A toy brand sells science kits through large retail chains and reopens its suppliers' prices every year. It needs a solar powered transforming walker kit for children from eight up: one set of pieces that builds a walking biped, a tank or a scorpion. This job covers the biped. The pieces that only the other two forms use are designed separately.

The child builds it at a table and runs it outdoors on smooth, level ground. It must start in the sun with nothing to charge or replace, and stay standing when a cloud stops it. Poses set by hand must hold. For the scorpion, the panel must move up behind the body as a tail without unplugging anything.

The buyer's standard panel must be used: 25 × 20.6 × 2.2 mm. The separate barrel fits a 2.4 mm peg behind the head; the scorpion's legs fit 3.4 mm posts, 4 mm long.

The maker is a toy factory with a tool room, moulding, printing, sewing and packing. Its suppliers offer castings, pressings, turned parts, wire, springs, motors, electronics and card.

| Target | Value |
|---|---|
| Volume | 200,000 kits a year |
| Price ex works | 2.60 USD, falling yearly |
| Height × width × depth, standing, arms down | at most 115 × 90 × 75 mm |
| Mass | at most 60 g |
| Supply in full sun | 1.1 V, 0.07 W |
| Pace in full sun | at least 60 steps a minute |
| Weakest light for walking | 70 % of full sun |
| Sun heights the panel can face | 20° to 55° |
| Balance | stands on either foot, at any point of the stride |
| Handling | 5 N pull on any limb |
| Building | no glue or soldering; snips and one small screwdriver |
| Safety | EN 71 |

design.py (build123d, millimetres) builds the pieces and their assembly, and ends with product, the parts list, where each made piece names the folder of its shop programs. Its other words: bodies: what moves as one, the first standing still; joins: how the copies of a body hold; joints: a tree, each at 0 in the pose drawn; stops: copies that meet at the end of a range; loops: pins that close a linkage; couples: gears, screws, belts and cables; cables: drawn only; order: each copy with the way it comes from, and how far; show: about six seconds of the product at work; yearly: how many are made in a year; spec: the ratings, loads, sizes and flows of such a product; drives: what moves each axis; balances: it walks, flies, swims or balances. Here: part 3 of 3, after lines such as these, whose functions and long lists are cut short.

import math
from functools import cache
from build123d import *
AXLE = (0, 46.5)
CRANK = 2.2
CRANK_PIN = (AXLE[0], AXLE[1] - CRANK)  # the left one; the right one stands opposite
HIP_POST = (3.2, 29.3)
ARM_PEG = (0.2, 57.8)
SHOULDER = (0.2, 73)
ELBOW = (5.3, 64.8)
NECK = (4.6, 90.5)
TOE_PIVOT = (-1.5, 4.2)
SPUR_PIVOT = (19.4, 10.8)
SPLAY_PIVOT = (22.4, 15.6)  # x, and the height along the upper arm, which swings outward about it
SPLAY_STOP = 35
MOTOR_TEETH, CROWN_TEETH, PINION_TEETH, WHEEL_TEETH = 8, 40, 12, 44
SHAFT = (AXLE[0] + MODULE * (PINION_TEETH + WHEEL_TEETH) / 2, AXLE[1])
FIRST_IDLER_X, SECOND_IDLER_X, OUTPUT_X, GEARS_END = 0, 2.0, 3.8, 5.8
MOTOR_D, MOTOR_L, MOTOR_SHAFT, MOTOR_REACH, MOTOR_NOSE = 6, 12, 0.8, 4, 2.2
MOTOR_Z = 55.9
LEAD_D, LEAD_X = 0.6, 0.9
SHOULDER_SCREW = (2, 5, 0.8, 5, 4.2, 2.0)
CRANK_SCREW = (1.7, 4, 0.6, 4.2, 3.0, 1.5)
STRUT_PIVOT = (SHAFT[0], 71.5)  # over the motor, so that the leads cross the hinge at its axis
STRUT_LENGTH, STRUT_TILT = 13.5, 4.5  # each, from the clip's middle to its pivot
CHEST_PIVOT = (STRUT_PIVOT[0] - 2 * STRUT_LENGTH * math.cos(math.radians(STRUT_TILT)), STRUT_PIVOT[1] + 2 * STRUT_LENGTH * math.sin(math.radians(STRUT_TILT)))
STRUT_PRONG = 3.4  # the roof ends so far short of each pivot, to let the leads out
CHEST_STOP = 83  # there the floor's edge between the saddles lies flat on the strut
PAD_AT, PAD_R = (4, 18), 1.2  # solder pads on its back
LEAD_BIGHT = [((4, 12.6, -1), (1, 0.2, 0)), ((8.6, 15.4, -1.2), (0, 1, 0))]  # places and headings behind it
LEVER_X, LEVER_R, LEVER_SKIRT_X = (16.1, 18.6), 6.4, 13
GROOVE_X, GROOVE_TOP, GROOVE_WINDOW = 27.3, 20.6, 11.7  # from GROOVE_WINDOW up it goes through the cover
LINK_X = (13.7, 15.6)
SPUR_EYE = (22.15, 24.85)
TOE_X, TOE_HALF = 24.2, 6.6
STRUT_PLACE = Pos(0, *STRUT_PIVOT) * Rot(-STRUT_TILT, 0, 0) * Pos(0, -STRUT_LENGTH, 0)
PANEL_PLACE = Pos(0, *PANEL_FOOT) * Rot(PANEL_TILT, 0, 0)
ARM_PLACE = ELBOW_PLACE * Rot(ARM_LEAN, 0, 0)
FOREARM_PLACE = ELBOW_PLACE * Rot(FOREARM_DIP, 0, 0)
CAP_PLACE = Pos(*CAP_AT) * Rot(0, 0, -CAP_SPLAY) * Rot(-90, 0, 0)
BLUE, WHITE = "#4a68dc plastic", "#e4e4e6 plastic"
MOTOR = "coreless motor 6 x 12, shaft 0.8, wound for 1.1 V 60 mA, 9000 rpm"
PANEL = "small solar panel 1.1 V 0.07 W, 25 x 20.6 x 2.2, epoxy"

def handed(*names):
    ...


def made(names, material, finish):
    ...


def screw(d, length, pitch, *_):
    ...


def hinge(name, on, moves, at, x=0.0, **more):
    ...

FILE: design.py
def both(joint, angle):
    return {f"{side} {joint}": angle for side in ("left", "right")}


def put(copy, way=None, travel=20):
    return {"put": [copy], **({"from": way, "travel": travel} if way else {})}


def limbs(side, n, way):
    """Bodies, joins, joints, stop, loops and steps of one side's leg and arm."""
    low, rise, out, inward = side.lower(), CRANK * (1 - way), [way, 0, 0], [-way, 0, 0]
    link, thigh, outer, inner, plate, spur, sole, front, rear, bracket, cover, forearm, cheek, hand = (f"{side} {name}-1" for name in (
        "leg link", "thigh", "outer shin", "inner shin", "side plate", "spur", "sole", "front bar", "rear bar", "bracket", "shoulder cover",
        "forearm", "forearm cheek", "hand"))
    toe, lever, upper, cap = (f"{name}-{n}" for name in ("Toe", "Arm lever", "Upper arm", "End cap"))
    leg, arm, upper_arm, splay = f"{low} leg", f"{low} arm", f"{low} upper arm", f"{low} splay"
    splay_at, splay_axis = (ARM_PLACE * Pos(0, 0, SPLAY_PIVOT[1])).position, (ARM_PLACE * Rot(90 * way, 0, 0)).to_axis().direction
    cap_way = list(((FOREARM_PLACE * CAP_PLACE).to_axis().direction))

    def on_leg(at):
        return at[0], at[1] + rise

    return {
        "bodies": {leg: [link, thigh, outer, inner, plate, sole, front, rear], f"{low} toe": [toe], f"{low} spur": [spur],
                   arm: [lever, bracket, cover], upper_arm: [upper], f"{low} forearm": [forearm, cheek, hand, cap]},
        "joins": [[a, b, "press"] for a, b in ((link, thigh), (outer, thigh), (outer, inner), (plate, inner), (sole, outer), (sole, front), (sole, rear),
                                               (cover, bracket), (cover, lever), (forearm, cheek), (hand, forearm), (hand, cap),
                                               ("Axle-1", f"Crank wheel-{n}"))] + [[upper, cover, "snap"]],
        "joints": [hinge(f"{low} hip", "crank", leg, on_leg(CRANK_PIN), way * LINK_X[1]),
                   hinge(f"{low} shoulder", "torso", arm, SHOULDER, way * LEVER_X[1]),
                   hinge(splay, arm, upper_arm, (splay_at.Y, splay_at.Z), way * SPLAY_PIVOT[0], axis=list(splay_axis), range=SPLAY_RANGE, holds_by=[upper, cover]),
                   hinge(f"{low} elbow", upper_arm, f"{low} forearm", ELBOW, way * GROOVE_X, range=ELBOW_RANGE, after={splay: SPLAY_RANGE[1]},
                         holds_by=[upper, cheek]),
                   hinge(f"{low} toe", leg, f"{low} toe", on_leg(TOE_PIVOT), way * TOE_X, range=TOE_RANGE, holds_by=[toe, outer if way > 0 else inner]),
                   hinge(f"{low} spur", leg, f"{low} spur", on_leg(SPUR_PIVOT), way * SPUR_EYE[1], range=SPUR_RANGE, holds_by=[inner, spur])],
        "stop": {"joint": splay, "at": SPLAY_STOP, "between": [upper, cover]},
        "loops": [{"between": [leg, "torso"], "type": "slot", "at": [way * (LINK_X[0] + 1), *HIP_POST], "axis": [1, 0, 0], "along": [0, 0, 1]},
                  {"between": [arm, leg], "type": "slot", "at": [way * (LEVER_X[0] + 1.5), *on_leg(ARM_PEG)], "axis": [1, 0, 0], "along": [0, 0, 1]}],
        "leg steps": [put(f"Crank wheel-{n}", out), put(link, out), put(f"Crank screw-{n}", out),
                      {"group": leg, "steps": [put(outer), put(thigh, inward), put(spur, inward), put(inner, inward), put(plate, inward), put(toe, [0, 0, -1]),
                                               {"group": f"{low} foot", "steps": [put(sole), put(front, [0, 0, -1]), put(rear, [0, 0, -1])]},
                                               put(f"@{low} foot", [0, 0, -1])]},
                      put(f"@{leg}", out, 50)],
        "arm steps": [put(lever, out), put(bracket, out), put(f"Shoulder screw-{n}", out), put(cover, out),
                      {"group": arm, "steps": [put(forearm), put(upper, inward), put(cheek, inward), put(hand, out), put(cap, [way * cap_way[0], *cap_way[1:]])]},
                      put(f"@{arm}", out, 30)],
    }


def lead(way, colour):
    """From the motor's rear cap up through the roof, forward in the struts, and in a slack bight to its pad on the panel."""
    x, (y, run), (front, height) = way * LEAD_X, STRUT_PIVOT, CHEST_PIVOT

    def in_strut(along):
        place = STRUT_PLACE * Pos(x, along, 0)
        return ["strut", list(place.position), STRUT_WAY]

    def under_panel(spot, heading):
        place = PANEL_PLACE * Pos(way * spot[0], *spot[1:])
        return ["chest", list(place.position), list((place * Pos(way * heading[0], *heading[1:])).position - place.position)]

    return {"d": LEAD_D, "finish": f"{colour} plastic", "through": [
        ["torso", [x, y, MOTOR_Z + MOTOR_L - 0.4], [0, 0, 1]], ["torso", [x, y, run - 2.4], [0, 0, 1]], in_strut(STRUT_LENGTH - 2.4),
        in_strut(STRUT_PRONG - STRUT_LENGTH), ["chest", [x, front + 1, height + 1.8], [0, 0, 1]],
        *(under_panel(*point) for point in LEAD_BIGHT), under_panel((*PAD_AT, 0), (-1, 0, 0.5))]}


SPLAY_RANGE, SPUR_RANGE = [0, SPLAY_STOP], [-12, 81]
ELBOW_RANGE = [-44, 160]  # with the arm swung out; close to the body the fist meets the thigh
STRUT_WAY = [0, -math.cos(math.radians(STRUT_TILT)), math.sin(math.radians(STRUT_TILT))]
STRUT_RANGE, CHEST_RANGE = [-181, 0], [0, CHEST_STOP]  # unfolded, they are the scorpion's tail
TOE_RANGE = [-13, 0]  # the sole stops it at 0; its swing as the scorpion's claw, without the sole, is left out
STAGE = WHEEL_TEETH / PINION_TEETH
RATIO = STAGE ** 3 * CROWN_TEETH / MOTOR_TEETH
LEFT, RIGHT = limbs("Left", 1, 1), limbs("Right", 2, -1)
FROM_LEFT, FROM_ABOVE = [1, 0, 0], [0, 0, 1]

product = {
    "name": "Solar three-form walker kit, built as the biped",
    "yearly": 200000,
    "pieces": {
        **made(handed("gearbox", "outer shin", "inner shin", "side plate")
               + ["Crank wheel", "Barrel cover", "Strut clip", "Chest frame", "Head front", "Gun mount", "Arm lever", "Upper arm"], "ABS", BLUE),
        **made(handed("rail", "bracket", "shoulder cover", "forearm", "forearm cheek", "hand", "leg link", "thigh", "spur", "sole", "front bar", "rear bar")
               + ["Chest tab", "Lower strut", "Upper strut", "Head rear", "End cap", "Toe"], "ABS", WHITE),
        **made(["Motor pinion", "Face gear", "Compound gear", "Output gear"], "acetal (POM)", "white plastic"),
        **made(["Axle", "Gear shaft"], "cold-heading steel C10C", "nickel"),
        "Motor can": {"bought": MOTOR, "material": "steel, nickel plated", "finish": "nickel", "grams": 1.33},
        "Motor shaft": {"bought": MOTOR, "material": "stainless steel", "finish": "steel", "grams": 0.07},
        "Panel board": {"bought": PANEL, "material": "fibreglass and epoxy", "finish": "#2a2c38 plastic", "grams": 1.8},
        "Panel cells": {"bought": PANEL, "material": "silicon", "finish": "#1c2258 plastic", "grams": 0.25},
        "Panel conductors": {"bought": PANEL, "material": "tinned copper", "finish": "tinned", "grams": 0.04},
        "Shoulder screw": screw(*SHOULDER_SCREW),
        "Crank screw": screw(*CRANK_SCREW),
    },
    "bodies": {
        "torso": ["Left gearbox-1", "Right gearbox-1", "Motor can-1", "Gear shaft-1", "Barrel cover-1", "Chest tab-1", "Shoulder screw-1", "Shoulder screw-2"],
        "rotor": ["Motor shaft-1", "Motor pinion-1"], "face gear": ["Face gear-1"], "first idler": ["Compound gear-1"], "second idler": ["Compound gear-2"],
        "crank": ["Axle-1", "Output gear-1", "Crank wheel-1", "Crank wheel-2", "Crank screw-1", "Crank screw-2"],
        "strut": ["Lower strut-1", "Upper strut-1", "Strut clip-1"],
        "chest": ["Chest frame-1", "Left rail-1", "Right rail-1", "Panel board-1", "Panel cells-1", "Panel conductors-1"],
        "head": ["Head front-1", "Head rear-1", "Gun mount-1"], **LEFT["bodies"], **RIGHT["bodies"]},
    # Each press grips by its lands. The clip hooks into both struts; chest and upper arms snap on their pins. The frame and the rails shut the panel in
    "joins": [*([f"{a}-1", f"{b}-1", "press"] for a, b in (
        ("Right gearbox", "Left gearbox"), ("Motor shaft", "Motor pinion"), ("Axle", "Output gear"), ("Barrel cover", "Left gearbox"),
        ("Barrel cover", "Right gearbox"), ("Chest tab", "Barrel cover"),
        ("Left rail", "Chest frame"), ("Right rail", "Chest frame"), ("Head rear", "Head front"), ("Gun mount", "Head rear"))),
        ["Strut clip-1", "Lower strut-1", "snap"], ["Strut clip-1", "Upper strut-1", "snap"], ["Upper strut-1", "Chest frame-1", "snap"],
        *LEFT["joins"], *RIGHT["joins"]],

    "joints": [
        hinge("crank", "torso", "crank", AXLE),
        hinge("second idler", "torso", "second idler", SHAFT, SECOND_IDLER_X + 2),
        hinge("first idler", "torso", "first idler", AXLE, FIRST_IDLER_X + 2),
        hinge("face gear", "torso", "face gear", SHAFT),
        {"name": "rotor", "type": "hinge", "on": "torso", "moves": "rotor", "at": [0, SHAFT[0], MOTOR_Z], "axis": [0, 0, 1]},
        hinge("strut", "torso", "strut", STRUT_PIVOT, range=STRUT_RANGE, after={"chest": CHEST_RANGE[1]}, holds_by=["Lower strut-1", "Left gearbox-1"]),
        hinge("chest", "strut", "chest", CHEST_PIVOT, range=CHEST_RANGE, holds_by=["Upper strut-1", "Chest frame-1"]),
        hinge("head", "chest", "head", NECK, holds_by=["Head rear-1", "Left rail-1"]),
        *LEFT["joints"], *RIGHT["joints"]],
    "stops": [{"joint": "chest", "at": CHEST_RANGE[1], "between": ["Chest frame-1", "Upper strut-1"]},
              {"joint": "chest", "at": CHEST_RANGE[0], "between": ["Chest frame-1", "Left gearbox-1"]},
              {"joint": "strut", "at": STRUT_RANGE[1], "between": ["Strut clip-1", "Left gearbox-1"]}, LEFT["stop"], RIGHT["stop"]],
    "loops": LEFT["loops"] + RIGHT["loops"],
    "couples": [
        {"follows": "second idler", "drive": "crank", "ratio": -STAGE, "between": ["Compound gear-2", "Output gear-1"]},
        {"follows": "first idler", "drive": "second idler", "ratio": -STAGE, "between": ["Compound gear-1", "Compound gear-2"]},
        {"follows": "face gear", "drive": "first idler", "ratio": -STAGE, "between": ["Face gear-1", "Compound gear-1"]},
        {"follows": "rotor", "drive": "face gear", "ratio": CROWN_TEETH / MOTOR_TEETH, "between": ["Motor pinion-1", "Face gear-1"]}],
    # The motor gives 0.035 mN m at 60 mA, and 0.045 when it stalls on the panel's 75 mA; the train passes 65 %. That is 5.6 and 7.2 mN m
    # at the crank, of which walking asks up to 4.1 while both feet scrub
    "drives": [{"joint": "crank", "by": ["Motor can-1", "Motor shaft-1"], "rated": round(0.035e-3 * RATIO * 0.65, 4),
                "peak": round(0.045e-3 * RATIO * 0.65, 4), "speed": round(9000 * 6 / RATIO)}],
    "balances": True,
    # One rail: the panel's two cells, 1.1 V at the motor's 60 mA in full sun, and 75 mA when shorted. Its red lead (plus) and blue lead (minus)
    # are soldered to it and to the motor before they are laid in. There is no switch, driver, brake or sensor: shade stops the toy.
    "cables": [lead(1, "red"), lead(-1, "blue")],
    "order": [
        put("Right gearbox-1"), put("Gear shaft-1", FROM_LEFT), put("Face gear-1", FROM_LEFT),
        {"group": "motor", "steps": [{"put": ["Motor can-1", "Motor shaft-1"]}, put("Motor pinion-1", [0, 0, -1])]}, put("@motor", FROM_LEFT),
        put("Axle-1", FROM_LEFT, 30), put("Compound gear-1", FROM_LEFT), put("Compound gear-2", FROM_LEFT), put("Output gear-1", FROM_LEFT),
        put("Lower strut-1", FROM_LEFT), put("Left gearbox-1", FROM_LEFT),
        {"group": "barrel", "steps": [put("Barrel cover-1"), put("Chest tab-1", [0, -1, 0])]}, put("@barrel", [0, -1, 0]),
        {"group": "chest", "steps": [
            {"group": "strut", "steps": [put("Strut clip-1"), put("Upper strut-1", STRUT_WAY)]}, put("Chest frame-1"), put("@strut", FROM_ABOVE),
            {"put": ["Panel board-1", "Panel cells-1", "Panel conductors-1"], "from": list(PANEL_PLACE.to_axis().direction), "travel": 20},
            put("Right rail-1", [-1, 0, 0]),
            {"group": "head", "steps": [put("Head rear-1"), put("Gun mount-1", [0, 1, 0]), put("Head front-1", [0, -1, 0])]},
            {"put": ["@head"], "path": [[3, 0, 0], [0, 0, 25]]}, put("Left rail-1", FROM_LEFT)]},
        put("@chest", STRUT_WAY, 45),
        *LEFT["leg steps"], *RIGHT["leg steps"], *LEFT["arm steps"], *RIGHT["arm steps"]],
    "show": [{"move": {"strut": -8, "chest": 25, "head": -20, **both("splay", 11), **both("elbow", -10), **both("toe", -10), **both("spur", 45)}, "seconds": 1},
             {"move": {"crank": -720}, "seconds": 3.4, "steady": True},
             {"move": {"strut": -45, "chest": 65, "head": 25, **both("splay", 30), **both("elbow", 65)}, "seconds": 1},
             {"move": both("elbow", 0), "seconds": 0.4},
             {"move": {"strut": 0, "chest": 0, "head": 0, **both("splay", 0), **both("toe", 0), **both("spur", 0)}, "seconds": 0.8}],
    "spec": {"size": [None, 63, 102], "grams": 50, "volts": 1.1, "watts": 0.07},
}
